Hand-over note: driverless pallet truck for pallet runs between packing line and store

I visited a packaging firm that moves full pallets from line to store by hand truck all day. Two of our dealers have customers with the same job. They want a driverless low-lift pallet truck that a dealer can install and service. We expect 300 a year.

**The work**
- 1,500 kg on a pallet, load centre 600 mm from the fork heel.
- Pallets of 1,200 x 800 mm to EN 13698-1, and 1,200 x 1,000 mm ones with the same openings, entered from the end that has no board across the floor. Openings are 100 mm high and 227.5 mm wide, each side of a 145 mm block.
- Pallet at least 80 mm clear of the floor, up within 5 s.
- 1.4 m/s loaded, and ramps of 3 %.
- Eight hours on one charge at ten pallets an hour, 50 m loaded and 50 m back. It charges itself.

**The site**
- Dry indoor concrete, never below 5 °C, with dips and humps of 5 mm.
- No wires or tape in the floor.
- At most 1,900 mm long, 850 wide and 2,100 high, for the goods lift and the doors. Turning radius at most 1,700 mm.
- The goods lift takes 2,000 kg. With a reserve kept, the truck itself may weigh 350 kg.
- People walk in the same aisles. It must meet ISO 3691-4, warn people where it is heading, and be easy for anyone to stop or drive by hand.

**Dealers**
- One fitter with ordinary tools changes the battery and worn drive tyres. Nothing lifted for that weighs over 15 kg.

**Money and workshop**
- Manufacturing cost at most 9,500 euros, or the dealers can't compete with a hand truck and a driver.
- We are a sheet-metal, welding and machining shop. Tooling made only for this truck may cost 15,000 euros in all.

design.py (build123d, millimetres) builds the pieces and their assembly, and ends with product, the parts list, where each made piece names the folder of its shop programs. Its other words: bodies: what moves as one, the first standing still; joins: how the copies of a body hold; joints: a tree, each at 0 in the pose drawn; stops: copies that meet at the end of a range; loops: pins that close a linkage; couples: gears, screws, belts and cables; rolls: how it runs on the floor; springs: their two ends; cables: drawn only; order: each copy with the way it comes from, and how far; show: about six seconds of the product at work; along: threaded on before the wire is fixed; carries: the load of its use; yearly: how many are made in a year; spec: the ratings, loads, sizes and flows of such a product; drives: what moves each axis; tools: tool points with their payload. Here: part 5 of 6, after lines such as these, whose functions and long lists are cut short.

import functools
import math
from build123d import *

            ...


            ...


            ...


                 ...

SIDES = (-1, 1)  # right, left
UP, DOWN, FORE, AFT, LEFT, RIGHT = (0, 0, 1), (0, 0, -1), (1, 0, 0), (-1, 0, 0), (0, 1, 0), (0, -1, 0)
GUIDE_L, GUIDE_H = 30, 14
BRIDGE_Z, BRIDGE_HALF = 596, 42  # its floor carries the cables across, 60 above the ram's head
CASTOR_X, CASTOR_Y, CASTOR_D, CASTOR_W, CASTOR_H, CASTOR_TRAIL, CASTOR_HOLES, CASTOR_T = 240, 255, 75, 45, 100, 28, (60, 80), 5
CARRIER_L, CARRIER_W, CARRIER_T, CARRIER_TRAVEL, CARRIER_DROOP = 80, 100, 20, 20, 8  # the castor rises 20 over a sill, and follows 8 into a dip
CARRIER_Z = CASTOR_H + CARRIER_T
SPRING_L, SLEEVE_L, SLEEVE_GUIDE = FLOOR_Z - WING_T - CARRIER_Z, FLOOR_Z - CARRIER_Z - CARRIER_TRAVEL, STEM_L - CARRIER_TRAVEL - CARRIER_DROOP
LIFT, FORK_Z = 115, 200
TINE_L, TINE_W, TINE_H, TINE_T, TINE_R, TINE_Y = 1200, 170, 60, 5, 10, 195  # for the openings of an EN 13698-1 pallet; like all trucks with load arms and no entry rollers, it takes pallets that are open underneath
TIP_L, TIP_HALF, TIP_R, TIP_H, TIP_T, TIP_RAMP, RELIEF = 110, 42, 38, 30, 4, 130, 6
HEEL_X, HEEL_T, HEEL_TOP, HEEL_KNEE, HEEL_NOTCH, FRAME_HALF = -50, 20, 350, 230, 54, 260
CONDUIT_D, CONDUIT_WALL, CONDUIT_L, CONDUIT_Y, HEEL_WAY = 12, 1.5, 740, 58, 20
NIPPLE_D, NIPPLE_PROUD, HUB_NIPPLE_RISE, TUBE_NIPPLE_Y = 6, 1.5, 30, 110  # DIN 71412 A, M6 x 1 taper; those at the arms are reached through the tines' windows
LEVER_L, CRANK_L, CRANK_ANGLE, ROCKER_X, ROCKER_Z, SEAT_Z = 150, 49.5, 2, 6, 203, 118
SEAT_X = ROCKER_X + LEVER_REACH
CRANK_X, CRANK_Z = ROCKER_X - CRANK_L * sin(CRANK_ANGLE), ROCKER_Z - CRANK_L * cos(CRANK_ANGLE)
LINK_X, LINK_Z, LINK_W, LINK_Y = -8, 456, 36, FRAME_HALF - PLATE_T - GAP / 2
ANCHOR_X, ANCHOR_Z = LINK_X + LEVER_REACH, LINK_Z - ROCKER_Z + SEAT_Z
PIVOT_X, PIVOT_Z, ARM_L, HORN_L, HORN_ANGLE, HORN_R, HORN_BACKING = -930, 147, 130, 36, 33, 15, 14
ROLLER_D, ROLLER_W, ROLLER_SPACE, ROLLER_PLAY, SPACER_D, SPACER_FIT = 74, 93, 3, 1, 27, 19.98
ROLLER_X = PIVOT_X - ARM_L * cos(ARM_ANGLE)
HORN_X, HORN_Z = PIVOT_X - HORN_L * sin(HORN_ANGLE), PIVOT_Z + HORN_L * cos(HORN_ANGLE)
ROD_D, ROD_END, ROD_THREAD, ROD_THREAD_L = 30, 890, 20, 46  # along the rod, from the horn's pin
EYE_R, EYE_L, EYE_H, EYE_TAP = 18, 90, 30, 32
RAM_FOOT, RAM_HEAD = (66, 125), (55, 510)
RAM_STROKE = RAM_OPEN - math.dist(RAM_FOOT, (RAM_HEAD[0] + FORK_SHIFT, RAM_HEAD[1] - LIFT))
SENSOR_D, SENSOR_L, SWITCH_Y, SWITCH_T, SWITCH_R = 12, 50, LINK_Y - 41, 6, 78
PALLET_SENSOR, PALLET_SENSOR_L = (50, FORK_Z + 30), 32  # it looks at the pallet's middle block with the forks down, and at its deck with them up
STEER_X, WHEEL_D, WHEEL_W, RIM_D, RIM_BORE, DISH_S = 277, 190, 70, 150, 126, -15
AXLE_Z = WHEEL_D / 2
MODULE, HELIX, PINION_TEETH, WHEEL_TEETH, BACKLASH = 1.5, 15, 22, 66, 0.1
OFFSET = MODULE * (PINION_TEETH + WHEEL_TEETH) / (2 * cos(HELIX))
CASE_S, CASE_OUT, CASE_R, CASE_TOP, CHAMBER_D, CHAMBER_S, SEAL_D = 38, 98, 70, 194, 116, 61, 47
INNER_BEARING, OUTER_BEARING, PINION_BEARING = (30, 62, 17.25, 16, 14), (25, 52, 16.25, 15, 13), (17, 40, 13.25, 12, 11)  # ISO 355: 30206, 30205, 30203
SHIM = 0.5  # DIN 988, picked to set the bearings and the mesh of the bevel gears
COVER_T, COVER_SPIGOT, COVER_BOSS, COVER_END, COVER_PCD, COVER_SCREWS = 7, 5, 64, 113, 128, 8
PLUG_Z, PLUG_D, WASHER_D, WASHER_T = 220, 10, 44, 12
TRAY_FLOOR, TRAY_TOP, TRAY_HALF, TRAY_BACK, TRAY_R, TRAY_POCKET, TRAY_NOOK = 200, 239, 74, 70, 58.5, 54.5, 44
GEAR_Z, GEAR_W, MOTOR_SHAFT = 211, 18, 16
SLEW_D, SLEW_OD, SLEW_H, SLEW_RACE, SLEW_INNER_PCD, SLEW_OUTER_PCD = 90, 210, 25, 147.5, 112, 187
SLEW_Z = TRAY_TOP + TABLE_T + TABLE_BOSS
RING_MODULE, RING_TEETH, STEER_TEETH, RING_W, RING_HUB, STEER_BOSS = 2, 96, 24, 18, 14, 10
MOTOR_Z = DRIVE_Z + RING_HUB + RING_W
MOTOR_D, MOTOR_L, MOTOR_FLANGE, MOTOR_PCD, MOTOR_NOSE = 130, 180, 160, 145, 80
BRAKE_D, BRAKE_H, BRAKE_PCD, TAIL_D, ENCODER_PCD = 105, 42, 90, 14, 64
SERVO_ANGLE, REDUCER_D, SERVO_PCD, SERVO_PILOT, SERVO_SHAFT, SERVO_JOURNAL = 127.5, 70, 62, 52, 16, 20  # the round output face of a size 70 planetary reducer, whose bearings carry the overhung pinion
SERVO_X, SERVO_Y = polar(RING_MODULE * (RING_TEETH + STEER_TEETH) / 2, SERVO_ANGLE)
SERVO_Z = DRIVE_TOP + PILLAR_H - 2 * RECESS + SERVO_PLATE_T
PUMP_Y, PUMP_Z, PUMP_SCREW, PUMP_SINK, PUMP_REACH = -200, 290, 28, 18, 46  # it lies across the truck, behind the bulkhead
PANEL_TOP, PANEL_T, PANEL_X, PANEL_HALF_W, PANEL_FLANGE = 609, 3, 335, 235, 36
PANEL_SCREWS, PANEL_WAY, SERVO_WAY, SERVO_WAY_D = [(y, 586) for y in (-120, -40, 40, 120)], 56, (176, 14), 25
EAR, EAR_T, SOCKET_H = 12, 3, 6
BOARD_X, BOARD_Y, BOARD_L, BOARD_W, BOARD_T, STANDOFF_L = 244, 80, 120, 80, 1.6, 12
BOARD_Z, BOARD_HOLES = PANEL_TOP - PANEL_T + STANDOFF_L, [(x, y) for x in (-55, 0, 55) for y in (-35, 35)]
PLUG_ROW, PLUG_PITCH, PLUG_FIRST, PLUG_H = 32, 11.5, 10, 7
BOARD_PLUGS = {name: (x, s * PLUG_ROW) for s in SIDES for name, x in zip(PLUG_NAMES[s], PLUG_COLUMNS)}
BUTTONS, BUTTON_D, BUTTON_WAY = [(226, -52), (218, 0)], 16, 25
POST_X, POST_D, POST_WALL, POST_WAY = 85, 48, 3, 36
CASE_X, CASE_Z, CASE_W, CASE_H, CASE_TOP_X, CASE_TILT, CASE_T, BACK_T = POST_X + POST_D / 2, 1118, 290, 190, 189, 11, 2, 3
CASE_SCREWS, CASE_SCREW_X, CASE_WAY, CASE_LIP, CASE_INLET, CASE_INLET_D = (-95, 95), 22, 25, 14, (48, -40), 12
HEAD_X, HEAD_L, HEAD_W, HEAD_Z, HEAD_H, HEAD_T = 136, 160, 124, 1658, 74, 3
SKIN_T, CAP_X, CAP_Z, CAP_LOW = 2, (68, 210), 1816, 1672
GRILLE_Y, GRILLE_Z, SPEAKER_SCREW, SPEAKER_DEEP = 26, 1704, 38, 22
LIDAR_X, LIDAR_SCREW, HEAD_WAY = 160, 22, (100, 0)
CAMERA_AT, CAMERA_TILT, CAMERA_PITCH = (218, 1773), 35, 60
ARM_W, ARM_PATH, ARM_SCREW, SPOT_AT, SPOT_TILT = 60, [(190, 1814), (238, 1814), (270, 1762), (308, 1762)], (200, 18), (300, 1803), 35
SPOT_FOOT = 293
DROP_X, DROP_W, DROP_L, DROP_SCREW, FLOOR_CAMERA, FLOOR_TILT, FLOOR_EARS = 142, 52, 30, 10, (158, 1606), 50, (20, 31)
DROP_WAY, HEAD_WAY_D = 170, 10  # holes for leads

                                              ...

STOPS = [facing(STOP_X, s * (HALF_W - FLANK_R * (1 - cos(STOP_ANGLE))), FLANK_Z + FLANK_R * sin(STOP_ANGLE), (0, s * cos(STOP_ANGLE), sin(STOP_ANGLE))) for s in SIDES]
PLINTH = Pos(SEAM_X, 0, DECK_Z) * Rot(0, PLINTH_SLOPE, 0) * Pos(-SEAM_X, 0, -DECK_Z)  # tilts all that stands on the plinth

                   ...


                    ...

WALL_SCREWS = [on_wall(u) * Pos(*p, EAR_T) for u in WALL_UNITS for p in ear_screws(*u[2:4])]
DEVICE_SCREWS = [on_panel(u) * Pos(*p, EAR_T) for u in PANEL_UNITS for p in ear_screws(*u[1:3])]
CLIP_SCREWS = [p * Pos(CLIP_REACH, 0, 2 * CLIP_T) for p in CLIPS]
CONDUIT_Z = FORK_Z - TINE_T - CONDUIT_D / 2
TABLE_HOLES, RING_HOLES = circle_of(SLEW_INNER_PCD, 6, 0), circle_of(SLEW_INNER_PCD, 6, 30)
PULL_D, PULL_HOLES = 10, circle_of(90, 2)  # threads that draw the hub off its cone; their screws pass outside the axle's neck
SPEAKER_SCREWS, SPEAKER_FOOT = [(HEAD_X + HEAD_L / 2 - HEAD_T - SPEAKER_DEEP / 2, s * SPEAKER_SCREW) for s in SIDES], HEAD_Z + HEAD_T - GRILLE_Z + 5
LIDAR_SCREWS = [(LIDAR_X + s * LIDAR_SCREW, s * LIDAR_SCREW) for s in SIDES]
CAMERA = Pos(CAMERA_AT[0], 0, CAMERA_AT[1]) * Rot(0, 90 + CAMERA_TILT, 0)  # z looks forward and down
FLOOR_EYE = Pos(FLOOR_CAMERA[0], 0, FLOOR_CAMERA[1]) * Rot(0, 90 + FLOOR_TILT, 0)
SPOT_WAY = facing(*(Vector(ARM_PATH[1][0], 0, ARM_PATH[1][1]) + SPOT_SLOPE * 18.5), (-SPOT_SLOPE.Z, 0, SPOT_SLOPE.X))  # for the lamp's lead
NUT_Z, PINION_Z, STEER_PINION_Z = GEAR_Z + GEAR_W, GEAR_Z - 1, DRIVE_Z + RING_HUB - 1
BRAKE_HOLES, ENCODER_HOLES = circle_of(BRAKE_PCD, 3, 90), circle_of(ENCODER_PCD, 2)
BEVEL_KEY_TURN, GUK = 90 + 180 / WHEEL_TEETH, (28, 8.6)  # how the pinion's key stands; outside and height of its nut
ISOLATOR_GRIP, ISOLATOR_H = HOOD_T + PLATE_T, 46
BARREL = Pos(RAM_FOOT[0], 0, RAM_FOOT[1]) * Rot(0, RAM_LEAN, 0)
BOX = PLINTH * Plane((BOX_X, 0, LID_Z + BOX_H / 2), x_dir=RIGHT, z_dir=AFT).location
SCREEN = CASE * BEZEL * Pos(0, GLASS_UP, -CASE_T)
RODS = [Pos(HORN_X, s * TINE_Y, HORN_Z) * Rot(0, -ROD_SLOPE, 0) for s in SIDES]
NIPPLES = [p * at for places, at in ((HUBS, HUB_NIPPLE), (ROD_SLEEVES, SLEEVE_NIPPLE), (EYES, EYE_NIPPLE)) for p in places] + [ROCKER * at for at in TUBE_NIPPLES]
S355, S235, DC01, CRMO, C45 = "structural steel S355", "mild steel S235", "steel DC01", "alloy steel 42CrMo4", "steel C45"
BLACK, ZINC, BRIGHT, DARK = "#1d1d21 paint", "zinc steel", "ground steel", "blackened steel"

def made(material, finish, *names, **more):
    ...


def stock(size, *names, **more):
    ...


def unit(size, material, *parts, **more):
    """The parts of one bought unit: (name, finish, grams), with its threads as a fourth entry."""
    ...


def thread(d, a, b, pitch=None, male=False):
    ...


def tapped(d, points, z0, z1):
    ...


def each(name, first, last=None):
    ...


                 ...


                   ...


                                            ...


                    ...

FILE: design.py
def group(name, *steps): return {"group": name, "steps": list(steps)}
def way_of(place, sign=1): return [round(sign * v, 4) for v in Plane(place).z_dir]
def joined(how, base, copies): return [[copy, base, how] for copy in copies]
def hinge(name, on, moves, at, axis=LEFT, **more): return {"name": name, "type": "hinge", "on": on, "moves": moves, "at": list(at), "axis": list(axis), **more}


SENSOR_THREAD = [thread(SENSOR_D, (0, 0, 0), (0, 0, 10 - SENSOR_L), 1, True)]
BUTTON_THREAD = [thread(BUTTON_D, (0, 0, 0), (0, 0, -22), 1, True)]
PIECES = {
    **made(S355, BLACK, "Bulkhead", "Well cheek", "Hinge seat", "Link lug", "Cylinder lug", "Top plate", "Tine", "Pivot plate", "Ram lug", "Fork rib", "Fork lug", "Fork cheek",
           "Fork back", "Rocker lug", "Rocker tube", "Rocker lever", "Upper link", "Arm hub", "Arm horn", "Arm plate", "Drive plate", "Skirt", "Bumper rail", "Screen case", "Head cap", "Spot arm",
           "Castor carrier", "Seat gusset", "Bulkhead rib", "Seat boss", "Rod sleeve"),
    **made(S235, BLACK, "Floor wing", "Cover guide", "Castor sleeve", "Scanner hanger", "Bumper stay", "Bumper shelf", "Switch bracket", "Top gusset", "Hood post",
           "Tip band", "Conduit", "Handle bracket", "Handle plate", "Handle back", "Handle bar", "Post foot", "Post"),
    **made(DC01, BLACK, "Hood", "Hood back", "Deck plate", "Handle box", "Screen back", "Head box", "Head lid", "Camera bracket", "Camera hanger", "Fork cowl", "Cable guard"),
    **made(S355, BLACK, "Heel plate", threads=[thread(SENSOR_D, (0, *PALLET_SENSOR), (HEEL_T, *PALLET_SENSOR), 1)]),
    **made(S355, "#d8261c paint", "Pendant holder"),
    **made(DC01, ZINC, "Electrical panel"),
    **made(S235, ZINC, "Servo plate", "Servo pillar", "Roller spacer"),
    **made(C45, ZINC, "Wheel washer"),
    **made(CRMO, DARK, "Link pin", "Lever pin", "Rod pin", "Pivot pin", "Roller axle", "Rocker shaft", "Castor stem"),
    **made(S355, BLACK, "Push rod", threads=[thread(ROD_THREAD, (0, 0, ROD_END), (0, 0, ROD_END - ROD_THREAD_L + 4), 1.5, True)]),
    **made(C45, ZINC, "Rod eye", threads=[thread(ROD_THREAD, (EYE_L, 0, 0), (EYE_L - EYE_TAP, 0, 0), 1.5)]),
    **made("cast iron", "grey paint", "Gear case", "Axle neck", "Axle cover"),
    **made("cast iron", "grey paint", "Gear tray", threads=[thread(PLUG_D, (TRAY_HALF, -OFFSET, PLUG_Z - CASE_TOP), (TRAY_POCKET, -OFFSET, PLUG_Z - CASE_TOP), 1)]),
    **made(C45, "grey paint", "Wheel hub", threads=tapped(PULL_D, PULL_HOLES, -WHEEL_W / 2, DISH_S)),
    **made(C45, DARK, "Turntable", "Pinion cartridge", "Pinion spacer", "Ring gear"),
    **made(CRMO, DARK, "Axle", "Helical wheel", "Motor pinion", "Steering pinion"),
    **made("spring steel", ZINC, "Castor spring"),
    **made("ABS V0", "#0a7fe0 plastic", "Nose cover"),
    **made("acetal (POM)", "#2fb457 plastic", "Charging block"),
    **made("copper", "copper", "Charging strip"),
    **made("aluminium 5052-H32", "#9a9c9e aluminium", "Rating plate"),
    **made("FR4", "green", "IO board"),
    **stock("ISO4762 M3x8", "Board screw", "Encoder screw"), **stock("ISO4762 M4x8", "Device screw"), **stock("ISO4762 M4x10", "Scanner screw", "Wall unit screw"),
    **stock("ISO4762 M5x12", "Pinion screw"), **stock("ISO4762 M5x16", "Axle cover screw", "Servo screw"), **stock("ISO4762 M5x20", "Cartridge screw"), **stock("ISO4762 M4x20", "Block screw"),
    **stock("ISO4762 M5x50", "Brake screw"), **stock("ISO4762 M6x12", "Panel screw"), **stock("ISO4762 M6x50", "Pillar screw"), **stock("ISO4762 M8x12", "Battery screw"),
    **stock("ISO4762 M8x16", "Bracket screw"), **stock("ISO4762 M8x25", "Drive plate screw", "Slewing screw", "Turntable screw", "Motor screw", "Post screw"),
    **stock("ISO4762 M8x40", "Ring gear screw"), **stock("ISO4762 M8x50", "Gear case screw"), **stock("ISO4762 M8x55", "Tray screw"), **stock("ISO10642 M8x25", "Pump screw"),
    **stock("ISO4762 M8x20", "Neck screw", "Castor screw"), **stock("ISO4762 M12x35", "Wheel screw"),
    **stock("ISO7380 M3x12", "Lamp screw", finish=DARK), **stock("ISO7380 M3x8", "Camera screw", finish=DARK), **stock("ISO4762 M4x10", "Speaker screw", finish=DARK),
    **stock("ISO7380 M4x8", "Holder screw", "Spot arm screw", "Hanger screw", "Floor camera screw"), **stock("ISO7380 M4x10", "Laser screw", finish=DARK), **stock("ISO7380 M6x12", "Deck screw", finish=DARK),
    **stock("ISO7380 M4x8", "Screen case screw", finish=DARK), **stock("ISO7380 M4x40", "Handle box screw"), **stock("ISO7380 M6x10", "Tilt screw"),
    **stock("ISO7380 M6x12", "Head screw", "Spotlight screw"), **stock("ISO7380 M6x16", "Handle plate screw"), **stock("ISO7380 M8x16", "Hood screw", "Stem screw"), **stock("ISO10642 M4x16", "Strip screw"),
    **stock("ISO4032 M3", "Screen nut"), **stock("ISO4032 M4", "Strip nut"), **stock("ISO10642 M5x16", "Terminal screw"), **stock("ISO4032 M5", "Terminal nut"), **stock("ISO4035 M20x1.5", "Rod nut"),
    **unit("self-locking shaft nut GUK M17x1, 28 x 8.6, with nylon insert", "steel", ("Pinion nut", ZINC, 22, [thread(PINION_BEARING[0], (0, 0, 0), (0, 0, GUK[1]), 1)])),
    **stock("STUD M3x10", "Screen stud", finish=BLACK), **stock("STANDOFF M3x12", "Board standoff"), **stock("ORING 113x1.5", "Cover seal", material="rubber NBR"),
    **stock("CLINCH M4", "Device nut", "Screen case nut", "Holder nut", "Spot arm nut", "Hanger nut"), **stock("CLINCH M6", "Head nut"), **stock("ISO2338 6x16", "Tray dowel"),
    **{name: {"bought": f"shim ring {size} x {SHIM}, steel, DIN 988", "material": "steel", "finish": BRIGHT} for name, size in
       (("Inner axle shim", "50 x 62"), ("Outer axle shim", "42 x 52"), ("Pinion shim", "17 x 24"))},
    **stock("flat sealing ring DIN 7603 10 x 14 x 1, copper, for M10", "Plug ring", material="copper", finish="copper"),
    **{name: {"bought": f"rubber sleeve grommet for a {hole} mm hole, bore {bore}", "material": "rubber", "finish": "black rubber", "flexible": True} for name, hole, bore in
       (("Post grommet", CASE_WAY, 21), ("Conduit grommet", 9, 4))},
    **stock("BEARING 6204", "Roller bearing outer", "Roller bearing inner"),
    **stock("sensor nut M12x1, 17 across flats", "Fork sensor nut", "Lift switch nut", material="brass", finish="nickel", grams=4, threads=[thread(SENSOR_D, (0, 0, 0), (0, 0, 4), 1)]),
    **unit("lock nut M16x1", "brass", ("Button nut", "nickel", 3, [thread(BUTTON_D, (0, 0, 0), (0, 0, 3), 1)])),
    **unit("aluminium round spacer M4 x 32, plain, outside 8", "aluminium", ("Handle spacer", "aluminium", 3)),
    **{name: {"bought": f"rubber grommet for a {hole} mm hole, {hole} x {bore}, {panel} mm panel", "material": "rubber", "finish": "black rubber", "flexible": True} for name, hole, bore, panel in
       (("Steering grommet", PANEL_WAY, 48, PANEL_T), ("Servo grommet", SERVO_WAY_D, 16, PANEL_T), ("Case grommet", CASE_INLET_D, 8, CASE_T), ("Head grommet", HEAD_WAY_D, 5, HEAD_T))},
    **unit("bare ring terminal 6 mm2, M5", "copper", ("Charging lug", "tin", 2.2)), **unit("spring lock washer M5, DIN 127 B, 5.1 x 9.2 x 1.2", "spring steel", ("Terminal washer", ZINC, 0.364)),
    **unit("large washer 5.3 x 20 x 1.5", "steel", ("Pinion washer", ZINC, 3)),
    **unit("blind rivet 3.2 x 8, dome, aluminium, grip 3.5 to 5", "aluminium", ("Rivet", "aluminium", 0.19), ("Rivet mandrel", ZINC, 0.22), set=True),
    **unit("screw plug DIN908 M10x1, steel, hexagon socket 5", "steel", ("Oil plug", ZINC, 7, [thread(10, (0, 0, 0), (0, 0, -8), 1, True)])),
    **unit("large washer 9 x 28 x 3 for M8, ISO 7094", "steel", ("Stem washer", ZINC, 13)),
    **{name: {"bought": f"parallel key DIN6885 A {size}, steel C45", "material": C45, "finish": BRIGHT} for name, size in
       (("Wheel key", "8 x 7 x 22"), ("Crown key", "8 x 7 x 20"), ("Gear key", "5 x 5 x 20"), ("Pinion key", "5 x 5 x 16"), ("Steering key", "5 x 5 x 25"), ("Brake key", "5 x 5 x 12"))},
    **stock("shaft circlip DIN 471 16 x 1, groove 15.2 x 1.1", "Pinion circlip", "Axle circlip", material="spring steel", finish=DARK, flexible=True),
    **stock("shaft circlip DIN 471 20 x 1.2, groove 19 x 1.3", "Link circlip", "Lever circlip", "Rod circlip", "Pivot circlip", material="spring steel", finish=DARK, flexible=True),
    **stock("shaft circlip DIN 471 35 x 1.5, groove 33 x 1.6", "Shaft circlip", material="spring steel", finish=DARK, flexible=True),
    **stock("wrapped composite bush 20 x 23 x 20", "Sleeve bush", material="steel, bronze and PTFE", finish="bronze", grams=15),
    **stock("flanged composite bush 20 x 23 x 11.5, flange 30", "Seat bush", "Link bush", material="steel, bronze and PTFE", finish="bronze", grams=12),
    **stock("flanged composite bush 20 x 23 x 21.5, flange 30, acetal lining with grease pockets", "Eye bush", "Arm bush", material="steel, bronze and acetal", finish="bronze", grams=20),
    **stock("flanged composite bush 35 x 39 x 26, flange 47, acetal lining with grease pockets", "Rocker bush", material="steel, bronze and acetal", finish="bronze", grams=53),
    **unit("grease nipple M6, DIN 71412 A, straight", "steel", ("Grease nipple", ZINC, 3.1, [thread(NIPPLE_D, (0, 0, 0), (0, 0, -5.5), male=True)])),
    **unit("cable tie 4.8 x 200, nylon, 220 N", "PA66", ("Cable tie", "black plastic", 1.45), flexible=True),
    **unit("nylon P-clip 7 mm, 10 wide, M4, black", "PA6", ("Cable clip", "black plastic", 0.7), flexible=True),
    **unit("rotary shaft seal 30 x 47 x 7, type A, nbr", "rubber NBR", ("Axle seal", "black rubber", 14)),
    **unit("taper roller bearing 30206, 30 x 62 x 17.25", "bearing steel", ("Inner axle cup", BRIGHT, 76), ("Inner axle cone", BRIGHT, 154)),
    **unit("taper roller bearing 30205, 25 x 52 x 16.25", "bearing steel", ("Outer axle cup", BRIGHT, 50), ("Outer axle cone", BRIGHT, 100)),
    **unit("taper roller bearing 30203, 17 x 40 x 13.25", "bearing steel", ("Pinion cup", BRIGHT, 25), ("Pinion cone", BRIGHT, 50)),
    **unit("bolted crossed roller bearing 90 x 210 x 25, static 76.8 kN", "bearing steel", ("Slewing outer ring", BRIGHT, 3000),
           ("Slewing inner ring", BRIGHT, 1950, tapped(8, TABLE_HOLES + RING_HOLES, 0, SLEW_H))),
    # The shop can't generate spiral bevel teeth: a gear maker supplies the pair, hardened and lapped, with the seats as drawn
    **unit("spiral bevel gear pair 7:1, 6 and 42 teeth, module 2.67, spiral 35 degrees, lapped", "case-hardening steel 16MnCr5", ("Crown wheel", BRIGHT, 850),
           ("Bevel pinion", BRIGHT, 170, [thread(PINION_BEARING[0], (0, 0, NUT_Z - 1), (0, 0, NUT_Z + 9), 1, True)])),
    **unit("brushless servo motor 48 V 1.5 kW 38 A, 3000 rpm, 4.8 N m, upright, with a shaft at both ends", "aluminium, steel and copper",
           ("Traction motor", "#2a2c30 paint", 7200, tapped(5, BRAKE_HOLES, MOTOR_L, MOTOR_L - 12)), ("Traction rotor", BRIGHT, 2800)),
    **unit("spring-applied brake 8 N m, 24 V 25 W, with hand release and encoder seat", "steel", ("Brake", ZINC, 1450, tapped(3, ENCODER_HOLES, BRAKE_H, BRAKE_H - 8)), ("Brake disc", DARK, 130)),
    **unit("two-channel safety encoder 5 V, 2500 lines, hollow shaft 14", "aluminium", ("Encoder", "black plastic", 110), ("Encoder disc", "aluminium", 25)),
    **unit("servo gear motor 48 V 400 W 11 A with planetary reducer 40:1, size 70, output on tapered roller bearings for 3 kN radial, and two-channel absolute encoder", "aluminium, steel and copper",
           ("Steering servo", "#2a2c30 paint", 3000, tapped(5, circle_of(SERVO_PCD, 4, 45), 0, 10)),
           ("Steering output", BRIGHT, 200, tapped(5, [(0, 0)], STEER_PINION_Z + 0.5 - SERVO_Z, STEER_PINION_Z + 13.5 - SERVO_Z))),
    **unit("press-on polyurethane tyre 190 x 70, steel band of bore 150, 1000 kg", "polyurethane on steel", ("Drive tyre", "#2b2b2b plastic", 1700)),
    **unit("polyurethane load roller 74 x 93 on a steel core, seats for 6204, 750 kg", "polyurethane on steel", ("Load roller", "#b5352a plastic", 950)),
    **unit("black heavy-duty swivel castor 75 x 45, polyurethane on a steel wheel with ball bearings, plate 100 x 80, 350 kg", "steel",
           ("Castor plate", BLACK, 450), ("Castor fork", BLACK, 560), ("Castor wheel", "black plastic", 620)),
    **unit("hydraulic cylinder 45/22 x 115, single acting, eye ends for 20 mm pins, 180 bar", "steel", ("Cylinder barrel", "grey paint", 2500), ("Cylinder rod", "chrome", 1230)),
    **unit("hydraulic power pack 48 V 800 W 25 A, horizontal, 2.6 l/min, 0.6 l tank, check valve, relief valve 125 bar, lowering valve 24 V with pressure-compensated flow control 2.6 l/min, pressure sensor 24 V", "aluminium and steel",
           ("Pump pack", "#55585c paint", 6500, [thread(8, (0, 0, s * PUMP_SCREW), (-18, 0, s * PUMP_SCREW)) for s in SIDES])),
    **unit("lithium iron phosphate battery 25.6 V 40 Ah for use in series, 100 A, 200 A for 10 s, with protection board, 125 A fuse, thermistor, shunt and isolated CAN", "steel",
           ("Battery", "#30343a paint", 11500)),
    **unit("keyed two-pole battery plug 120 A with four signal contacts", "PC", ("Battery plug", "red plastic", 90)),
    **unit("contactor 48 V 100 A, 200 A for 10 s, with mirror contact, coil 24 V 4 W", "PA6-GF30", ("Contactor", "black plastic", 330)),
    **unit("aluminium-clad resistor 100 ohm 50 W", "aluminium", ("Precharge resistor", "aluminium", 60)),
    **unit("two-channel safety controller 24 V 6 W, with two encoder inputs, relay outputs and CAN", "PC", ("Safety controller", "yellow plastic", 390)),
    **unit("DC converter 48 V to 24 V, 240 W", "aluminium", ("Converter", "aluminium", 380)),
    **unit("fuse and terminal block 58 V, fuses 100 A, 50 A and 10 A", "PA6-GF30", ("Fuse block", "grey plastic", 300)),
    **unit("servo drive 48 V, 50 A, 120 A peak, CAN, safe torque off, 24 V logic supply, encoder repeater, 24 V brake output", "aluminium", ("Traction drive", "#30343a paint", 950)),
    **unit("servo drive 48 V, 15 A, 35 A peak, CAN, safe torque off, 24 V logic supply, encoder repeater", "aluminium", ("Steering drive", "#30343a paint", 420)),
    **unit("vehicle computer 24 V 15 W with inertial unit, radio, CAN and Ethernet", "aluminium", ("Vehicle computer", "aluminium", 750)),
    **unit("safety laser scanner 24 V 3 W, 270 degrees, 2 m protective field, switched field sets", "PC", ("Low scanner", "black plastic", 180)),
    **unit("navigation laser scanner 24 V 4 W, 360 degrees, 25 m", "PC", ("Navigation laser", "black plastic", 190, tapped(4, [(x - LIDAR_X, y) for x, y in LIDAR_SCREWS], 0, 9))),
    **unit("photoelectric sensor M12, 24 V 20 mA, PNP", "brass", ("Fork sensor", "nickel", 25, SENSOR_THREAD)),
    **unit("photoelectric sensor M12, short, lead at the side, 24 V 20 mA, PNP", "brass", ("Pallet sensor", "nickel", 18, [thread(SENSOR_D, (0, 0, 0), (0, 0, 7 - PALLET_SENSOR_L), 1, True)])),
    **unit("inductive proximity sensor M12, 24 V 10 mA, PNP, 8 mm", "brass", ("Lift switch", "nickel", 25, SENSOR_THREAD)),
    **unit("pressure-sensitive safety edge 45 x 25, 24 V, switches within 5 mm, self-adhesive", "rubber EPDM", ("Safety edge", "black rubber", 850)),
    **unit("emergency stop button for a 22 mm hole, 40 mm mushroom, latching, two NC contacts 24 V 2 A, with plug", "PA6", ("Stop button", "black plastic", 14, [thread(22, (0, 0, 0), (0, 0, -13), 1.5, True)]),
           ("Stop button head", "#d81e32 plastic", 14), ("Stop button nut", "grey plastic", 4, [thread(22, (0, 0, 0), (0, 0, 6), 1.5)]), ("Stop button contacts", "grey plastic", 28)),
    **unit("battery isolator switch 48 V 125 A, 22 mm neck", "PA6-GF30", ("Isolator", "black plastic", 210, [thread(22, (0, 0, -ISOLATOR_GRIP), (0, 0, 14), 1.5, True)]),
           ("Isolator nut", "black plastic", 6, [thread(22, (0, 0, 0), (0, 0, 8), 1.5)]), ("Isolator knob", "black plastic", 20)),
    **unit("panel push button 16 mm, 24 V, red, with plug", "PC", ("Pause button", "#e0505a plastic", 14, BUTTON_THREAD)),
    **unit("panel push button 16 mm, 24 V, blue, with plug", "PC", ("Reset button", "#1e5ac8 plastic", 14, BUTTON_THREAD)),
    **unit("ribbed handle grip for a 22 mm bar", "rubber NBR", ("Grip", "black rubber", 50)),
    **unit("bar end plug for a 22 x 2 tube", "aluminium", ("Bar plug", "aluminium", 24)),
    **unit("touch panel computer 9 inch, 24 V 10 W", "aluminium and glass", ("Touch screen", "black plastic", 800), ("Screen glass", "#dce8f2 plastic", 110)),
    **unit("driving pendant 24 V with stop button, thumb wheel and coiled lead", "ABS", ("Pendant", "#d8261c plastic", 330), ("Pendant face", "black plastic", 25), ("Pendant wheel", "black plastic", 5)),
    **unit("driving pendant 24 V with stop button, thumb wheel and coiled lead", "rubber", ("Pendant boot", "black rubber", 15), ("Pendant lead", "black rubber", 90)),
    **unit("LED signal lamp 24 V 2 W, red and green, surface mounted", "PC", ("Side lamp", "black plastic", 30), ("Side lamp lens", "#ff2a14 plastic", 20)),
    **unit("LED floor spotlight 24 V 6 W", "aluminium", ("Spotlight", BLACK, 220, tapped(6, [(SPOT_FOOT - SPOT_AT[0], 0)], ARM_PATH[-1][1] - SPOT_AT[1], ARM_PATH[-1][1] - SPOT_AT[1] + 12)),
           ("Spotlight lens", "clear", 12)),
    **unit("depth camera USB 5 V 2.5 W, 72 x 50 degrees", "aluminium", ("Depth camera", "black plastic", 110, tapped(3, [(0, s * CAMERA_PITCH / 2) for s in SIDES], 0, 8))),
    **unit("wide-angle depth camera USB 5 V 2 W", "aluminium", ("Floor camera", "black plastic", 75, [thread(4, (0, s * (DROP_W / 2 - SKIN_T), -back), (0, s * (DROP_W / 2 - SKIN_T - 7), -back)) for s in SIDES for back in FLOOR_EARS])),
    **unit("twin loudspeaker 8 ohm 2 x 3 W", "ABS", ("Speaker", "black plastic", 120, [thread(4, (s * SPEAKER_SCREW, SPEAKER_FOOT, -SPEAKER_DEEP / 2), (s * SPEAKER_SCREW, SPEAKER_FOOT + 10, -SPEAKER_DEEP / 2)) for s in SIDES])),
}

HANDS = ((1, "right", -1), (2, "left", 1))  # number of the copy, name, side
BODIES = {
    "chassis": one("Bulkhead"),
    "steering head": one("Slewing inner ring", "Turntable", "Gear tray", "Gear case", "Axle neck", "Oil plug", "Plug ring", "Axle seal", "Inner axle shim", "Outer axle shim", "Inner axle cup", "Outer axle cup",
                         "Axle cover", "Cover seal", "Pinion cartridge", "Ring gear", "Traction motor", "Brake", "Encoder")
    + each("Turntable screw", 6) + each("Tray dowel", 2) + each("Tray screw", 4) + each("Gear case screw", 4) + each("Neck screw", 4) + each("Axle cover screw", COVER_SCREWS)
    + each("Cartridge screw", 4) + each("Pinion cup", 2) + each("Ring gear screw", 6) + each("Motor screw", 4) + each("Brake screw", 3) + each("Encoder screw", 2),
    "drive wheel": one("Axle", "Inner axle cone", "Outer axle cone", "Wheel key", "Crown key", "Crown wheel", "Wheel hub", "Drive tyre", "Wheel washer", "Wheel screw"),
    "bevel shaft": one("Bevel pinion", "Pinion spacer", "Gear key", "Helical wheel", "Pinion nut") + each("Pinion cone", 2) + each("Pinion shim", 2),
    "rotor": one("Traction rotor", "Pinion key", "Motor pinion", "Pinion circlip", "Brake key", "Brake disc", "Encoder disc"),
    "steering pinion": one("Steering output", "Steering pinion", "Steering key", "Pinion washer", "Pinion screw"),
    "barrel": one("Cylinder barrel"),
    "ram": one("Cylinder rod"),
    "rocker": one("Rocker tube") + each("Rocker lever", 4) + each("Rocker bush", 2) + each("Lever pin", 4) + each("Lever circlip", 4) + each("Grease nipple", 7, 8),
    "forks": one("Heel plate", "Fork back", "Fork cowl", "Rocker shaft", "Pallet sensor") + each("Tine", 2) + each("Tip band", 2) + each("Pivot plate", 4) + each("Conduit", 2) + each("Conduit grommet", 4) + each("Ram lug", 2) + each("Fork rib", 4)
    + each("Fork lug", 2) + each("Rocker lug", 2) + each("Fork cheek", 2) + each("Fork sensor", 2) + each("Fork sensor nut", 3) + each("Shaft circlip", 2) + each("Pivot pin", 2) + each("Pivot circlip", 2)
    + [f"Link {part}-{k}" for part in ("pin", "circlip") for k in (3, 4, 6)],
}

JOINTS = [
    hinge("steer", "chassis", "steering head", (STEER_X, 0, SLEW_Z), UP, range=[-90, 90]),
    hinge("traction", "steering head", "drive wheel", (STEER_X, 0, AXLE_Z)),
    hinge("bevel shaft", "steering head", "bevel shaft", (STEER_X, -OFFSET, GEAR_Z), UP),
    hinge("rotor", "steering head", "rotor", (STEER_X, 0, MOTOR_Z), UP),
    hinge("steering pinion", "chassis", "steering pinion", (STEER_X + SERVO_X, SERVO_Y, SERVO_Z), UP),
    hinge("cylinder foot", "chassis", "barrel", (RAM_FOOT[0], 0, RAM_FOOT[1])),
    {"name": "lift", "type": "slide", "on": "barrel", "moves": "ram", "at": [RAM_HEAD[0], 0, RAM_HEAD[1]], "axis": way_of(BARREL), "range": [-round(RAM_STROKE, 1), 0]},
    hinge("rocker", "chassis", "rocker", (SEAT_X, 0, SEAT_Z)),
    hinge("fork heel", "rocker", "forks", (ROCKER_X, 0, ROCKER_Z)),
]
LOOPS = [{"between": ["ram", "forks"], "at": [RAM_HEAD[0], 0, RAM_HEAD[1]], "axis": list(LEFT)}]
STOP_LIST, SPRINGS = [], []
for k, hand, s in HANDS:
    BODIES |= {
        f"{hand} link": [f"Upper link-{k}"] + each("Link bush", 4 * k - 3, 4 * k),
        f"{hand} rod": [f"{name}-{k}" for name in ("Push rod", "Rod sleeve", "Rod eye", "Rod nut")] + pair("Eye bush", k) + pair("Eye bush", k + 2) + [f"Grease nipple-{k + n}" for n in (2, 4)],
        f"{hand} arm": [f"Arm hub-{k}", f"Roller axle-{k}", f"Axle circlip-{k}", f"Rod pin-{k}", f"Rod circlip-{k}", f"Grease nipple-{k}"] + pair("Arm horn", k) + pair("Arm plate", k) + pair("Arm bush", k)
        + pair("Roller bearing inner", k) + pair("Roller spacer", k),
        f"{hand} roller": [f"Load roller-{k}"] + pair("Roller bearing outer", k),
        f"{hand} castor": [f"{name}-{k}" for name in ("Castor carrier", "Castor plate", "Castor stem", "Stem washer", "Stem screw")] + each("Castor screw", 4 * k - 3, 4 * k),
        f"{hand} castor fork": [f"Castor fork-{k}"],
        f"{hand} castor wheel": [f"Castor wheel-{k}"],
    }
    JOINTS += [
        hinge(f"{hand} link", "chassis", f"{hand} link", (ANCHOR_X, s * LINK_Y, ANCHOR_Z)),
        hinge(f"{hand} rod", "rocker", f"{hand} rod", (CRANK_X, s * TINE_Y, CRANK_Z)),
        hinge(f"{hand} arm", "forks", f"{hand} arm", (PIVOT_X, s * TINE_Y, PIVOT_Z)),
        hinge(f"{hand} roller", f"{hand} arm", f"{hand} roller", (ROLLER_X, s * TINE_Y, ROLLER_D / 2)),
        {"name": f"{hand} castor spring", "type": "slide", "on": "chassis", "moves": f"{hand} castor", "at": [CASTOR_X, s * CASTOR_Y, CARRIER_Z], "axis": list(UP), "range": [-CARRIER_DROOP, CARRIER_TRAVEL]},
        hinge(f"{hand} castor swivel", f"{hand} castor", f"{hand} castor fork", (CASTOR_X, s * CASTOR_Y, CASTOR_H), UP),
        hinge(f"{hand} castor wheel", f"{hand} castor fork", f"{hand} castor wheel", (CASTOR_X - CASTOR_TRAIL, s * CASTOR_Y, CASTOR_D / 2)),
    ]
    LOOPS += [{"between": [f"{hand} link", "forks"], "at": [LINK_X, s * LINK_Y, LINK_Z], "axis": list(LEFT)},
              {"between": [f"{hand} rod", f"{hand} arm"], "at": [HORN_X, s * TINE_Y, HORN_Z], "axis": list(LEFT)}]
    STOP_LIST += [{"joint": f"{hand} castor spring", "at": at, "between": [f"{part}-{k}", f"Castor sleeve-{k}"]} for at, part in ((-CARRIER_DROOP, "Stem washer"), (CARRIER_TRAVEL, "Castor carrier"))]
    SPRINGS += [{"copy": f"Castor spring-{k}", "from": [f"{hand} castor", [CASTOR_X, s * CASTOR_Y, CARRIER_Z]], "to": ["chassis", [CASTOR_X, s * CASTOR_Y, CARRIER_Z + SPRING_L]]}]

# All welds are MAG fillets, stitched on sheet.
# Screws and nuts of the drive, the castors, the pump and the post go in with medium threadlocker, and the gearbox's flat joints get liquid gasket; neither is listed as a join
# The gearbox is filled for life with semi-fluid grease, up to the helical gears, and breathes round the motor's nose; the grease isn't drawn
JOINS = [
    *joined("weld", "Bulkhead-1", each("Well cheek", 2) + each("Floor wing", 2) + each("Hinge seat", 2) + each("Link lug", 4) + each("Cylinder lug", 2) + each("Top gusset", 2) + each("Hood post", 2) + one("Switch bracket", "Top plate", "Cable guard")),
    *joined("weld", "Heel plate-1", one("Fork back") + each("Tine", 2) + each("Ram lug", 2) + ["Fork rib-1", "Fork rib-3"] + each("Rocker lug", 2) + each("Fork cheek", 2)),
    *joined("weld", "Fork back-1", each("Ram lug", 2) + ["Fork rib-2", "Fork rib-4"] + each("Fork lug", 2) + each("Fork cheek", 2)),
    *joined("weld", "Fork cowl-1", one("Fork back") + each("Ram lug", 2) + each("Fork cheek", 2)), *joined("tie", "Cable guard-1", each("Cable tie", 2)),
    *joined("weld", "Top plate-1", each("Top gusset", 2)), *joined("weld", "Rocker tube-1", each("Rocker lever", 4)), *joined("press", "Rocker tube-1", each("Rocker bush", 2)),
    *joined("snap", "Rocker shaft-1", each("Shaft circlip", 2)),  # like all the circlips, they are opened with pliers and spring into their grooves
    *joined("weld", "Post-1", one("Post foot", "Screen back", "Head box")), *joined("weld", "Handle box-1", one("Handle plate", "Handle bar")), ["Hood back-1", "Hood-1", "weld"],
    ["Safety edge-1", "Bumper rail-1", "glue"], ["Pendant-1", "Pendant holder-1", "rests"], ["Screen glass-1", "Touch screen-1", "glue"], ["Spotlight lens-1", "Spotlight-1", "glue"],
    ["Battery plug-1", "Battery-1", "press"],  # held by its own contact springs and latch, and pulled by hand
    ["Isolator knob-1", "Isolator-1", "press"],  # clips on a square spindle, and is pulled off before the hood
    ["Encoder disc-1", "Traction rotor-1", "press"],  # clamped by the encoder's own collar
    ["Post grommet-1", "Screen back-1", "press"],
    *joined("press", "Handle bar-1", each("Grip", 2)), *joined("glue", "Handle bar-1", each("Bar plug", 2)),
    *joined("press", "Screen case-1", each("Screen stud", 4) + each("Holder nut", 2)), *joined("press", "Screen back-1", each("Screen case nut", 4)),
    *joined("press", "Electrical panel-1", each("Board standoff", len(BOARD_HOLES)) + each("Device nut", len(DEVICE_SCREWS))), *joined("press", "Spot arm-1", each("Spot arm nut", 2)),
    *joined("press", "Head box-1", each("Head nut", 4) + each("Hanger nut", 2)), *joined("press", "Camera bracket-1", each("Head nut", 5, 6)), *joined("press", "Gear tray-1", each("Tray dowel", 2)),
    *joined("press", "Axle neck-1", one("Axle seal", "Inner axle cup")), ["Outer axle cup-1", "Axle cover-1", "press"], *joined("press", "Axle-1", one("Inner axle cone", "Outer axle cone", "Crown wheel")),
    *joined("press", "Pinion cartridge-1", each("Pinion cup", 2)), *joined("press", "Bevel pinion-1", each("Pinion cone", 2)), ["Drive tyre-1", "Wheel hub-1", "press"],
]
for k, hand, s in HANDS:
    JOINS += [
        *joined("weld", f"Floor wing-{k}", ["Skirt-1", f"Well cheek-{k}", f"Scanner hanger-{k}", f"Hinge seat-{k}", f"Bumper stay-{k}", f"Castor sleeve-{k}", *pair("Cover guide", k)]),
        *joined("weld", f"Well cheek-{k}", [f"Seat gusset-{k}", f"Bulkhead rib-{k}"]), [f"Seat gusset-{k}", f"Hinge seat-{k}", "weld"], [f"Bulkhead rib-{k}", "Bulkhead-1", "weld"],
        *joined("press", f"Castor sleeve-{k}", pair("Sleeve bush", k)), [f"Castor stem-{k}", f"Castor carrier-{k}", "press"],
        *joined("weld", f"Bumper shelf-{k}", ["Bumper rail-1", f"Bumper stay-{k}", f"Well cheek-{k}"]), [f"Side lamp lens-{k}", f"Side lamp-{k}", "glue"],
        *joined("weld", f"Tine-{k}", [f"Tip band-{k}", f"Conduit-{k}", *pair("Pivot plate", k)]), *joined("press", f"Conduit-{k}", pair("Conduit grommet", k)),
        *joined("weld", f"Ram lug-{k}", pair("Fork rib", k)), *joined("weld", f"Fork cheek-{k}", pair("Fork rib", k)), *joined("weld", f"Rocker lug-{k}", [f"Fork rib-{2 * k - 1}", f"Fork cheek-{k}"]),
        [f"Seat boss-{k}", f"Hinge seat-{k}", "weld"], [f"Rod sleeve-{k}", f"Push rod-{k}", "weld"],
        *joined("press", f"Rod eye-{k}", pair("Eye bush", k)), *joined("press", f"Rod sleeve-{k}", pair("Eye bush", k + 2)),
        *joined("weld", f"Arm hub-{k}", pair("Arm horn", k) + pair("Arm plate", k)), *joined("press", f"Arm hub-{k}", pair("Arm bush", k)),
        *joined("press", f"Seat boss-{k}", pair("Seat bush", k)), *joined("press", f"Upper link-{k}", each("Link bush", 4 * k - 3, 4 * k)), *joined("press", f"Load roller-{k}", pair("Roller bearing outer", k)),
    ]


def sideways(s): return (0, s, 0)
def from_both_sides(copies, s, travel=20): return [put(copy, sideways(way), travel) for copy, way in zip(copies, (s, -s))]
def pinned(pin, clip, s, travel=52): return [put(pin, sideways(s), travel), put(clip, sideways(-s), 6)]
def greased(n): return put(f"Grease nipple-{n}", way_of(NIPPLES[n - 1]), 10)


ALONG_ROD = way_of(RODS[0] * Rot(0, 90, 0))
ORDER = [
    first("Bulkhead-1"), put(each("Well cheek", 2), FORE), put(each("Floor wing", 2), FORE), put(each("Hinge seat", 2), DOWN), *from_both_sides(each("Seat boss", 2), -1, 35),
    put(each("Seat gusset", 2), DOWN), put(each("Bulkhead rib", 2)), put(each("Castor sleeve", 2), DOWN), put(each("Scanner hanger", 2), DOWN),
    put(each("Bumper stay", 2), DOWN), put("Skirt-1", FORE, 280), put(each("Bumper shelf", 2), DOWN), put("Bumper rail-1", FORE, 280), put(each("Cover guide", 4)),
    put(each("Link lug", 4) + each("Cylinder lug", 2) + each("Hood post", 2), AFT), put(one("Switch bracket", "Cable guard"), AFT), put("Top plate-1", AFT), put(each("Top gusset", 2), AFT),
    *[step for k, hand, s in HANDS for step in from_both_sides(pair("Seat bush", k), s, 14)],
    put([f"Sleeve bush-{k}" for k in (1, 3)], DOWN, 25), put([f"Sleeve bush-{k}" for k in (2, 4)], UP, 70),
    *[put(f"Low scanner-{k}", path=[[0, 0, -4], [0, -s * 66, 0], [-44, 0, 0], [0, 0, -140]]) for k, hand, s in HANDS], put(each("Scanner screw", 4), DOWN, 140), put(each("Castor spring", 2), DOWN, 130),
    *[step for k, hand, s in HANDS for step in (
        group(f"{hand} castor", first(f"Castor carrier-{k}"), put(f"Castor stem-{k}", UP, 25), put([f"Castor {part}-{k}" for part in ("plate", "fork", "wheel")], DOWN), put(each("Castor screw", 4 * k - 3, 4 * k), DOWN, 110)),
        put(f"@{hand} castor", DOWN, 90))],
    put(each("Stem washer", 2), UP, 40), put(each("Stem screw", 2), UP, 50), put("Safety edge-1", FORE, 280),
    group("charging contact", first("Charging block-1"), put(each("Charging strip", 2), FORE, 10), put(each("Strip screw", 4), FORE, 20), put(each("Strip nut", 4), AFT, 35),
          put(each("Terminal screw", 2), FORE, 20), *[put(each(name, 2), AFT, 25) for name in ("Charging lug", "Terminal washer", "Terminal nut")]),
    put("@charging contact", FORE), put(each("Block screw", 2), FORE, 45),
    group("drive unit",
          first("Drive plate-1"), put(one("Slewing outer ring", "Slewing inner ring"), DOWN), put(each("Slewing screw", 12), DOWN, 40), put("Turntable-1", DOWN), put(each("Turntable screw", 6), DOWN, 40),
          group("gearbox",
                first("Gear case-1"), put("Gear tray-1"), put(each("Tray dowel", 2), UP, 12), put(each("Gear case screw", 4)), put("Plug ring-1", FORE, 12), put("Oil plug-1", FORE, 12),
                group("cartridge", first("Pinion cartridge-1"), put("Pinion cup-1", DOWN, 15), put("Pinion cup-2", UP, 15),
                      group("bevel pinion", first("Bevel pinion-1"), put("Pinion shim-1", UP, 90), put("Pinion cone-1", UP, 90), put("Pinion spacer-1", UP, 80), put("Pinion shim-2")),
                      put("@bevel pinion", DOWN, 90), put("Pinion cone-2")),
                put("@cartridge", UP, 110), put(each("Cartridge screw", 4)), put("Gear key-1", path=[[0, 8, 0], [0, 0, 40]]), put("Helical wheel-1"), put("Pinion nut-1", UP, 15),
                group("axle neck", first("Axle neck-1"), put("Axle seal-1", LEFT, 12), put("Inner axle shim-1", RIGHT), put("Inner axle cup-1", RIGHT)),
                put("@axle neck", LEFT, 20), put(each("Neck screw", 4), LEFT, 60),
                group("axle", first("Axle-1"), put("Inner axle cone-1", LEFT, 80), put("Crown key-1", FORE, 12), put("Crown wheel-1", RIGHT, 45), put("Outer axle cone-1", RIGHT, 20)),
                put("@axle", RIGHT, 150),
                group("axle cover", first("Axle cover-1"), put("Outer axle shim-1", LEFT, 20), put("Outer axle cup-1", LEFT, 20), put("Cover seal-1", LEFT, 6)),
                put("@axle cover", RIGHT, 25), put(each("Axle cover screw", COVER_SCREWS), RIGHT, 20)),
          put("@gearbox", DOWN), put(each("Tray screw", 4), DOWN), put("Wheel key-1", FORE, 12),
          group("wheel", first("Wheel hub-1"), put("Drive tyre-1", LEFT, 80)), put("@wheel", LEFT, 140), put("Wheel washer-1", LEFT, 40), put("Wheel screw-1", LEFT, 50),
          put("Ring gear-1"), put(each("Ring gear screw", 6)),
          group("motor", first("Traction motor-1", "Traction rotor-1"), put("Pinion key-1", RIGHT, 10), put("Motor pinion-1", DOWN, 30), put("Pinion circlip-1", DOWN, 8), put("Brake key-1", RIGHT, 10),
                put(one("Brake", "Brake disc"), UP, 70), put(each("Brake screw", 3)), put(one("Encoder", "Encoder disc"), UP, 30), put(each("Encoder screw", 2), UP, 30)),
          put("@motor", UP, 120, lead=round(math.pi * MODULE * PINION_TEETH / sin(HELIX), 1), at=[STEER_X, 0, MOTOR_Z]), put(each("Motor screw", 4), UP, 30), put(each("Servo pillar", 3), UP, 40),
          group("steering servo", first("Servo plate-1"), put(one("Steering servo", "Steering output")), put(each("Servo screw", 4), DOWN, 30), put("Steering key-1", (*polar(1, SERVO_ANGLE + 180 / STEER_TEETH), 0), 10),
                put("Steering pinion-1", DOWN, 35), put("Pinion washer-1", DOWN, 10), put("Pinion screw-1", DOWN, 20)),
          put("@steering servo"), put(each("Pillar screw", 3), UP, 50)),
    put("@drive unit", UP, 750), put(each("Drive plate screw", 6), UP, 30),
    put(each("Contactor", 3) + one("Safety controller", "Converter", "Fuse block", "Precharge resistor") + each("Cable clip", 2), AFT, 30), put(each("Wall unit screw", len(WALL_SCREWS + CLIP_SCREWS)), AFT, 15),
    put("Pump pack-1", RIGHT, 310), put(each("Pump screw", 2), FORE, 30), put("Deck plate-1"), put("Isolator-1", path=[[0, 0, -56], [-60, 0, 0]]), put("Isolator nut-1"),
    put(each("Lift switch", 2), RIGHT, 40), put(each("Lift switch nut", 2), RIGHT, 35),
    put(one("Cylinder barrel", "Cylinder rod"), path=[[-4, 0, 0], [-120, 0, 0]]), *pinned("Link pin-5", "Link circlip-5", 1),
    group("fork frame",
          first("Heel plate-1"), put("Fork back-1"), put(each("Tine", 2), AFT), put(each("Pivot plate", 4), DOWN, 70), put(each("Tip band", 2) + each("Conduit", 2), DOWN), put(each("Ram lug", 2) + each("Fork lug", 2), FORE),
          put(each("Fork rib", 4), FORE), put(each("Rocker lug", 2), FORE, 90), put(each("Fork cheek", 2), FORE, 90), put("Fork cowl-1", AFT, 90),
          put(each("Fork sensor", 2), AFT, 55), put("Pallet sensor-1", FORE, 25), put(each("Fork sensor nut", 3), FORE, 50),
          put(["Conduit grommet-1", "Conduit grommet-3"], AFT, 12), put(["Conduit grommet-2", "Conduit grommet-4"], FORE, 12),
          group("rocker", first("Rocker tube-1"), put("Rocker lever-2", RIGHT, 110), put("Rocker lever-1", RIGHT, 80), put("Rocker lever-3", LEFT, 110), put("Rocker lever-4", LEFT, 80),
                *from_both_sides(each("Rocker bush", 2), 1, 30), put(each("Grease nipple", 7, 8), DOWN, 10)),
          put("@rocker", FORE, 100), put("Rocker shaft-1", LEFT, 580), *from_both_sides(each("Shaft circlip", 2), 1, 12),
          *[step for k, hand, s in HANDS for step in (
              group(f"{hand} arm", first(f"Arm hub-{k}"), *from_both_sides(pair("Arm horn", k), -1, 50), *from_both_sides(pair("Arm plate", k), -1, 30), *from_both_sides(pair("Arm bush", k), s, 25), greased(k),
                    group(f"{hand} rod", first(f"Push rod-{k}"), put(f"Rod sleeve-{k}", AFT, 20), *from_both_sides(pair("Eye bush", k + 2), 1, 25), greased(k + 2),
                          put(f"Rod nut-{k}", ALONG_ROD, 45), put(f"Rod eye-{k}", ALONG_ROD, 35), *from_both_sides(pair("Eye bush", k), 1, 25), greased(k + 4)),
                    put(f"@{hand} rod"), *pinned(f"Rod pin-{k}", f"Rod circlip-{k}", -s, 120),
                    group(f"{hand} roller", first(f"Load roller-{k}"), *[put([f"Roller bearing {part}-{n}" for part in ("outer", "inner")], sideways(way), 20) for n, way in ((2 * k - 1, s), (2 * k, -s))],
                          *from_both_sides(pair("Roller spacer", k), s, 55)),
                    put(f"@{hand} roller", AFT, 80), *pinned(f"Roller axle-{k}", f"Axle circlip-{k}", s, 130)),
              put(f"@{hand} arm", DOWN, 80), *pinned(f"Pivot pin-{k}", f"Pivot circlip-{k}", s, 170), *pinned(f"Lever pin-{k + 2}", f"Lever circlip-{k + 2}", -s, 75),
              group(f"{hand} link", first(f"Upper link-{k}"), put([f"Link bush-{4 * k - n}" for n in (3, 1)], sideways(s), 15), put([f"Link bush-{4 * k - n}" for n in (2, 0)], sideways(-s), 15)),
              put(f"@{hand} link", FORE, 70), *pinned(f"Link pin-{k + 2}", f"Link circlip-{k + 2}", s))]),
    put("@fork frame", AFT, 220), *pinned("Link pin-6", "Link circlip-6", 1),
    *[step for k, hand, s in HANDS for name, travel in (("Lever", 75), ("Link", 52)) for step in pinned(f"{name} pin-{k}", f"{name} circlip-{k}", s, travel)],
    group("electrical panel", first("Electrical panel-1"), put(each("Board standoff", len(BOARD_HOLES)) + each("Device nut", len(DEVICE_SCREWS)), DOWN, 15), put(one("Steering grommet", "Servo grommet"), UP, 10)),
    put("@electrical panel", FORE, 200), put(each("Panel screw", 4), FORE, 15),
    put(one("Traction drive", "Steering drive", "Vehicle computer", "IO board"), UP, 30), put(each("Device screw", len(DEVICE_SCREWS)) + each("Board screw", len(BOARD_HOLES)), UP, 10),
    put(each("Battery", 2), FORE, 280), put(each("Battery screw", 4), FORE, 15), put(each("Battery screw", 5, 8), UP, 15), put(each("Battery plug", 2), AFT, 40),
    {"put": each("Cable tie", 2), "in_place": "tied"},
    put("Handle bracket-1", FORE), put(each("Bracket screw", 2), FORE, 20),
    group("post",
          first("Post-1"), put("Post foot-1", DOWN),
          group("screen back", first("Screen back-1"), put(each("Screen case nut", 2), DOWN, 10), put(each("Screen case nut", 3, 4), UP, 10)), put("@screen back", FORE), put("Post grommet-1", FORE, 12),
          group("head box", first("Head box-1"), put(each("Head nut", 2), LEFT, 10), put(each("Head nut", 3, 4), RIGHT, 10), put(each("Hanger nut", 2), UP, 10)), put("@head box"),
          put("Head grommet-1", DOWN, 10), put("Speaker-1", UP, 70), put(each("Speaker screw", 2), DOWN, 12), put("Head lid-1", UP, 80),
          put("Camera hanger-1", DOWN), put(each("Hanger screw", 2), DOWN, 10), put("Floor camera-1", way_of(FLOOR_EYE), 30), put(pair("Floor camera screw", 1), RIGHT, 12), put(pair("Floor camera screw", 2), LEFT, 12),
          group("head cap", first("Head cap-1"), put("Navigation laser-1"), put(each("Laser screw", 2), DOWN, 12),
                group("spotlight", first("Spot arm-1"), put(each("Spot arm nut", 2), DOWN, 10), put("Head grommet-2", way_of(SPOT_WAY), 10), put(one("Spotlight", "Spotlight lens")),
                      put("Spotlight screw-1", DOWN, 15)), put("@spotlight", FORE), put(each("Spot arm screw", 2), UP, 10),
                group("depth camera", first("Camera bracket-1"), put("Head nut-5", LEFT, 10), put("Head nut-6", RIGHT, 10), put("Depth camera-1", way_of(CAMERA), 10), put(each("Camera screw", 2), way_of(CAMERA, -1), 12)),
                put("@depth camera", DOWN, 110), *from_both_sides(each("Tilt screw", 2), -1, 12)),
          put("@head cap", UP, 80), put(each("Head screw", 2), RIGHT, 14), put(each("Head screw", 3, 4), LEFT, 14),
          *[step for k, hand, s in HANDS for step in (put([f"Side lamp-{k}", f"Side lamp lens-{k}"], sideways(s), 20), put(pair("Lamp screw", k), sideways(s), 15))],
          group("screen", first("Screen case-1"), put("Case grommet-1", DOWN, 10), put(each("Screen stud", 4), way_of(SCREEN), 12), put(each("Holder nut", 2), LEFT, 10),
                put(one("Touch screen", "Screen glass"), path=[[12 * v for v in way_of(SCREEN, -1)], [-120, 0, 0]]),
                put(each("Screen nut", 4), way_of(SCREEN, -1), 10), put("Pendant holder-1", RIGHT, 10), put(each("Holder screw", 2), RIGHT, 10)),
          put("@screen", FORE), put(each("Screen case screw", 2), UP, 12), put(each("Screen case screw", 3, 4), DOWN, 12)),
    put("@post"), put(each("Post screw", 4), UP, 30),
    group("hood", first("Hood-1"), put("Hood back-1", AFT, 20), put("Rating plate-1", RIGHT, 10), put(each("Rivet", 4) + each("Rivet mandrel", 4), RIGHT, 12),
          *[step for k, hand, s in HANDS for step in (put([f"Stop button-{k}", f"Stop button head-{k}"], way_of(STOPS[k - 1]), 20), put(f"Stop button nut-{k}", way_of(STOPS[k - 1], -1), 15),
                                                      put(f"Stop button contacts-{k}", way_of(STOPS[k - 1], -1), 10))]),
    put("@hood", path=[[0, 0, 190], [-260, 0, 0]]), put(each("Hood screw", 2), AFT, 20), put(each("Deck screw", 2), UP, 15), put("Isolator knob-1", UP, 25),
    put("Nose cover-1", path=[[0, 0, GUIDE_H + 2], [300, 0, 0]]),
    group("handle", first("Handle plate-1"), put("Handle box-1"), put("Handle bar-1", LEFT, 280), put(each("Handle spacer", 4), way_of(BOX), 40), put("Handle back-1", way_of(BOX), 15), put(each("Handle box screw", 4), way_of(BOX, -1), 45),
          *from_both_sides(each("Grip", 2), -1, 105), *from_both_sides(each("Bar plug", 2), -1), put(one("Pause button", "Reset button"), way_of(PLINTH), 40), put(each("Button nut", 2), way_of(PLINTH, -1), 35)),
    put("@handle", way_of(PLINTH)), put(each("Handle plate screw", 4), way_of(PLINTH), 20),
    put(one("Pendant", "Pendant face", "Pendant wheel", "Pendant boot"), path=[[0, 0, 170], [0, -80, 0]]),
    {"put": one("Pendant lead"), "in_place": "threaded"},  # it comes fast to the pendant, and its coil is laid down by hand
]

# Rails and wiring
#   51.2 V, 100 A (200 A for 10 s): two battery modules in series, each with its own 125 A fuse > isolator > 100 A fuse > main contactor > traction drive (120 A peak) > steering drive (35 A peak),
#     and > pump contactor > pump motor (25 A). Single cores of 16 mm2 on ring lugs; the fuse block carries the minus bar.
#     A 100 ohm resistor across the main contactor keeps the drives' capacitors charged, so that it closes on a few volts; its 0.5 A can't turn a motor.
#   Charging, 58 V 40 A, 6 mm2: plus strip > charging contactor > 50 A fuse > isolator > battery; minus strip > minus bar. The strips are dead off the dock: the IO board closes the contactor only when it senses
#     the dock's 12 V pilot on them and both modules allow it, and opens it when their shunts show that the current has ended.
#   Each module's CAN and wake lead runs from its plug to the computer: state of charge, temperature, and a warning before it cuts off, on which the truck drives to its dock.
#   24 V, 10 A: 10 A fuse > converter > IO board, safety controller, vehicle computer, touch screen. The drives' logic has it through the lead for safe torque off, and keeps counting through a stop.
#   Traction drive: motor (three cores of 16 mm2; 38 A, 112 A peak), brake (24 V 1 A) and encoder (5 V). All five lie in a loose coil under the panel, 550 mm long or more, which takes the steering.
#     Steering drive: the servo with its encoder, in one hybrid cable.
#   Safety controller: in come both stop buttons, the reset button, pendant, safety edge, both low scanners, the main contactor's mirror contact (in the coil's lead), and speed and steering angle (repeated by the drives).
#     From those two it picks the scanners' fields, down to a docking field at creep speed, and it holds the truck to 0.3 m/s forks first. It passes the pendant's commands to the computer by CAN.
#     Out go the main contactor's coil, safe torque off in both drives, which drops the brake, and a relay contact that feeds the IO board's three coil outputs.
#     A stop thus cuts traction, steering, pump, lowering valve and charging, and latches until the reset button is pressed.
#   IO board: fork tip and pallet sensors, both lift switches, the pause button, the lift's pressure and the strips' voltage in; lowering valve, the coils of pump and charging contactor, side lamps and spotlight out.
#     Its supply, bus and coil leads have plugs that fit none of the lamp or sensor headers; the bus has a TVS pair at its plug.
#     Above 110 % of the rated load, read from the pressure, the truck sets the pallet down again.
#   Vehicle computer: CAN to the IO board, the drives and the safety controller, Ethernet to the touch screen, and with 24 V to the navigation laser, USB to both cameras. The touch screen feeds the speaker.
#   The buttons on handle and hood are plugged at their backs, and their leads have loops, so that handle and hood lift clear before they are unplugged.
#   Cables cross the lift gear tied down on the guard's bridge, or along the bulkhead in front of the ram.
#   A thin cable is drawn once for all its cores. The plugs and lugs on the bought units, the ties that bundle the thin leads, and the edge strip on the guard and in the bulkhead's slots aren't drawn
BEND = 3.5  # radius, in diameters
PLUS, MINUS, POWER, SIGNAL, SAFE, DATA, SHEATH = "red plastic", "black plastic", "orange plastic", "grey plastic", "yellow plastic", "green plastic", "black rubber"


def run(d, *corners, on="chassis"):
    """A cable's points along its corners, each of them rounded."""
    points = [Vector(c) for c in corners]
    ways = [(b - a).normalized() for a, b in zip(points, points[1:])]
    through = [(points[0], ways[0])]
    for here, a, b in zip(points[1:], ways, ways[1:]):
        reach = BEND * d * tan(a.get_angle(b) / 2)
        through += [(here - a * reach, a), (here + b * reach, b)]
    through.append((points[-1], ways[-1]))
    apart = [now for now, then in zip(through, through[1:]) if (then[0] - now[0]).length > 1] + through[-1:]
    return [[on, [round(v, 2) for v in p], [round(v, 3) for v in way]] for p, way in apart]


def cable(d, finish, *corners, carried=(), on=None):
    """Carried corners lie on a moving body; between them and the rest the cable hangs free."""
    return {"d": d, "finish": finish, "through": (run(d, *carried, on=on) if on else []) + run(d, *corners)}


COIL_TOP, COIL_APART = 578, 4


def coiled(d, finish, foot, way, r, start, end, beside, *corners):
    """A lead of the steering head: from its socket round the steering axis at the radius r, from start (bearing, height) to the bearing end, then in and up through the panel.
    The coil is drawn as it lies with the wheel straight, and turns with the head"""
    def entry(p, way): return ["steering head", [round(v, 2) for v in p], [round(v, 3) for v in Vector(way).normalized()]]
    def round_about(centre, radius, a, z, rise=0): return entry((centre[0] + radius * cos(a), centre[1] + radius * sin(a), z), (-sin(a), cos(a), rise))
    (a0, z0), axis = start, Vector(STEER_X, 0)
    steps, rise = round((end - a0) / 45), (COIL_TOP - z0) / math.radians(end - a0) / r
    inner = (r + beside * math.sqrt(2)) / (1 + math.sqrt(2))
    centre, top = axis + Vector(*polar(r - inner, end)), axis + Vector(*polar(beside, end + 135)) + Vector(*polar(COIL_APART, end + 45))
    through = [entry(foot, way)] + [round_about(tuple(axis), r, a0 + (end - a0) * k / steps, z0 + (COIL_TOP - z0) * k / steps, rise * (k < steps)) for k in range(steps + 1)]
    through += [round_about(tuple(centre), inner, end + a, COIL_TOP) for a in (45, 90, 135)] + [entry((top.X, top.Y, COIL_TOP + inner - beside - COIL_APART), UP)]
    return {"d": d, "finish": finish, "through": through + run(d, *corners)}


def spot(place, x=0, y=0, z=0): return tuple((place * Pos(x, y, z)).position)
def sockets_of(unit, sockets): return [spot(on_wall(unit), x, y, unit[4] + SOCKET_H) for x, y, _ in sockets]
def plug(name): return BOARD_X + BOARD_PLUGS[name][0], BOARD_Y + BOARD_PLUGS[name][1], BOARD_Z + BOARD_T + PLUG_H
def rear_of(unit, y, z=22): return spot(on_panel(unit), 2 - unit[1] / 2, y, z)
def front_of(unit, y, z=22): return spot(on_panel(unit), unit[1] / 2 - 2, y, z)
def top_of(unit, y, end=1): return spot(on_panel(unit), end * (unit[1] / 2 - 6), y, 34)
def lane(x, y, z): return POST_X + x, y, z
def lug(stud, way, d=14): return tuple(Vector(stud) + Vector(2, 0, 0) + Vector(way) * d / 2)
def bridge(d): return BRIDGE_Z + d / 2 + 0.1


def to_loop(y):
    """Up the heel plate and over the lower rib, where the slack loop to the drive frame begins."""
    return [(-24, y, 262), (15, y, 296), (15, y, 345), (47, y, 345), (47, y, 315)]


def tip_lead(s, beside):
    """From a fork tip through the conduit, and along the heel plate behind the rocker."""
    y = s * (TINE_Y - CONDUIT_Y)
    return [(HEEL_X - TINE_L + SENSOR_L, s * TINE_Y, FORK_Z - TINE_T - TIP_H / 2), (-1175, s * TINE_Y, FORK_Z - TINE_T - TIP_H / 2), (-1125, y, CONDUIT_Z), (-22, y, CONDUIT_Z),
            (-27.5, y - s * 30, CONDUIT_Z), (-27.5, beside, CONDUIT_Z), *to_loop(beside)]
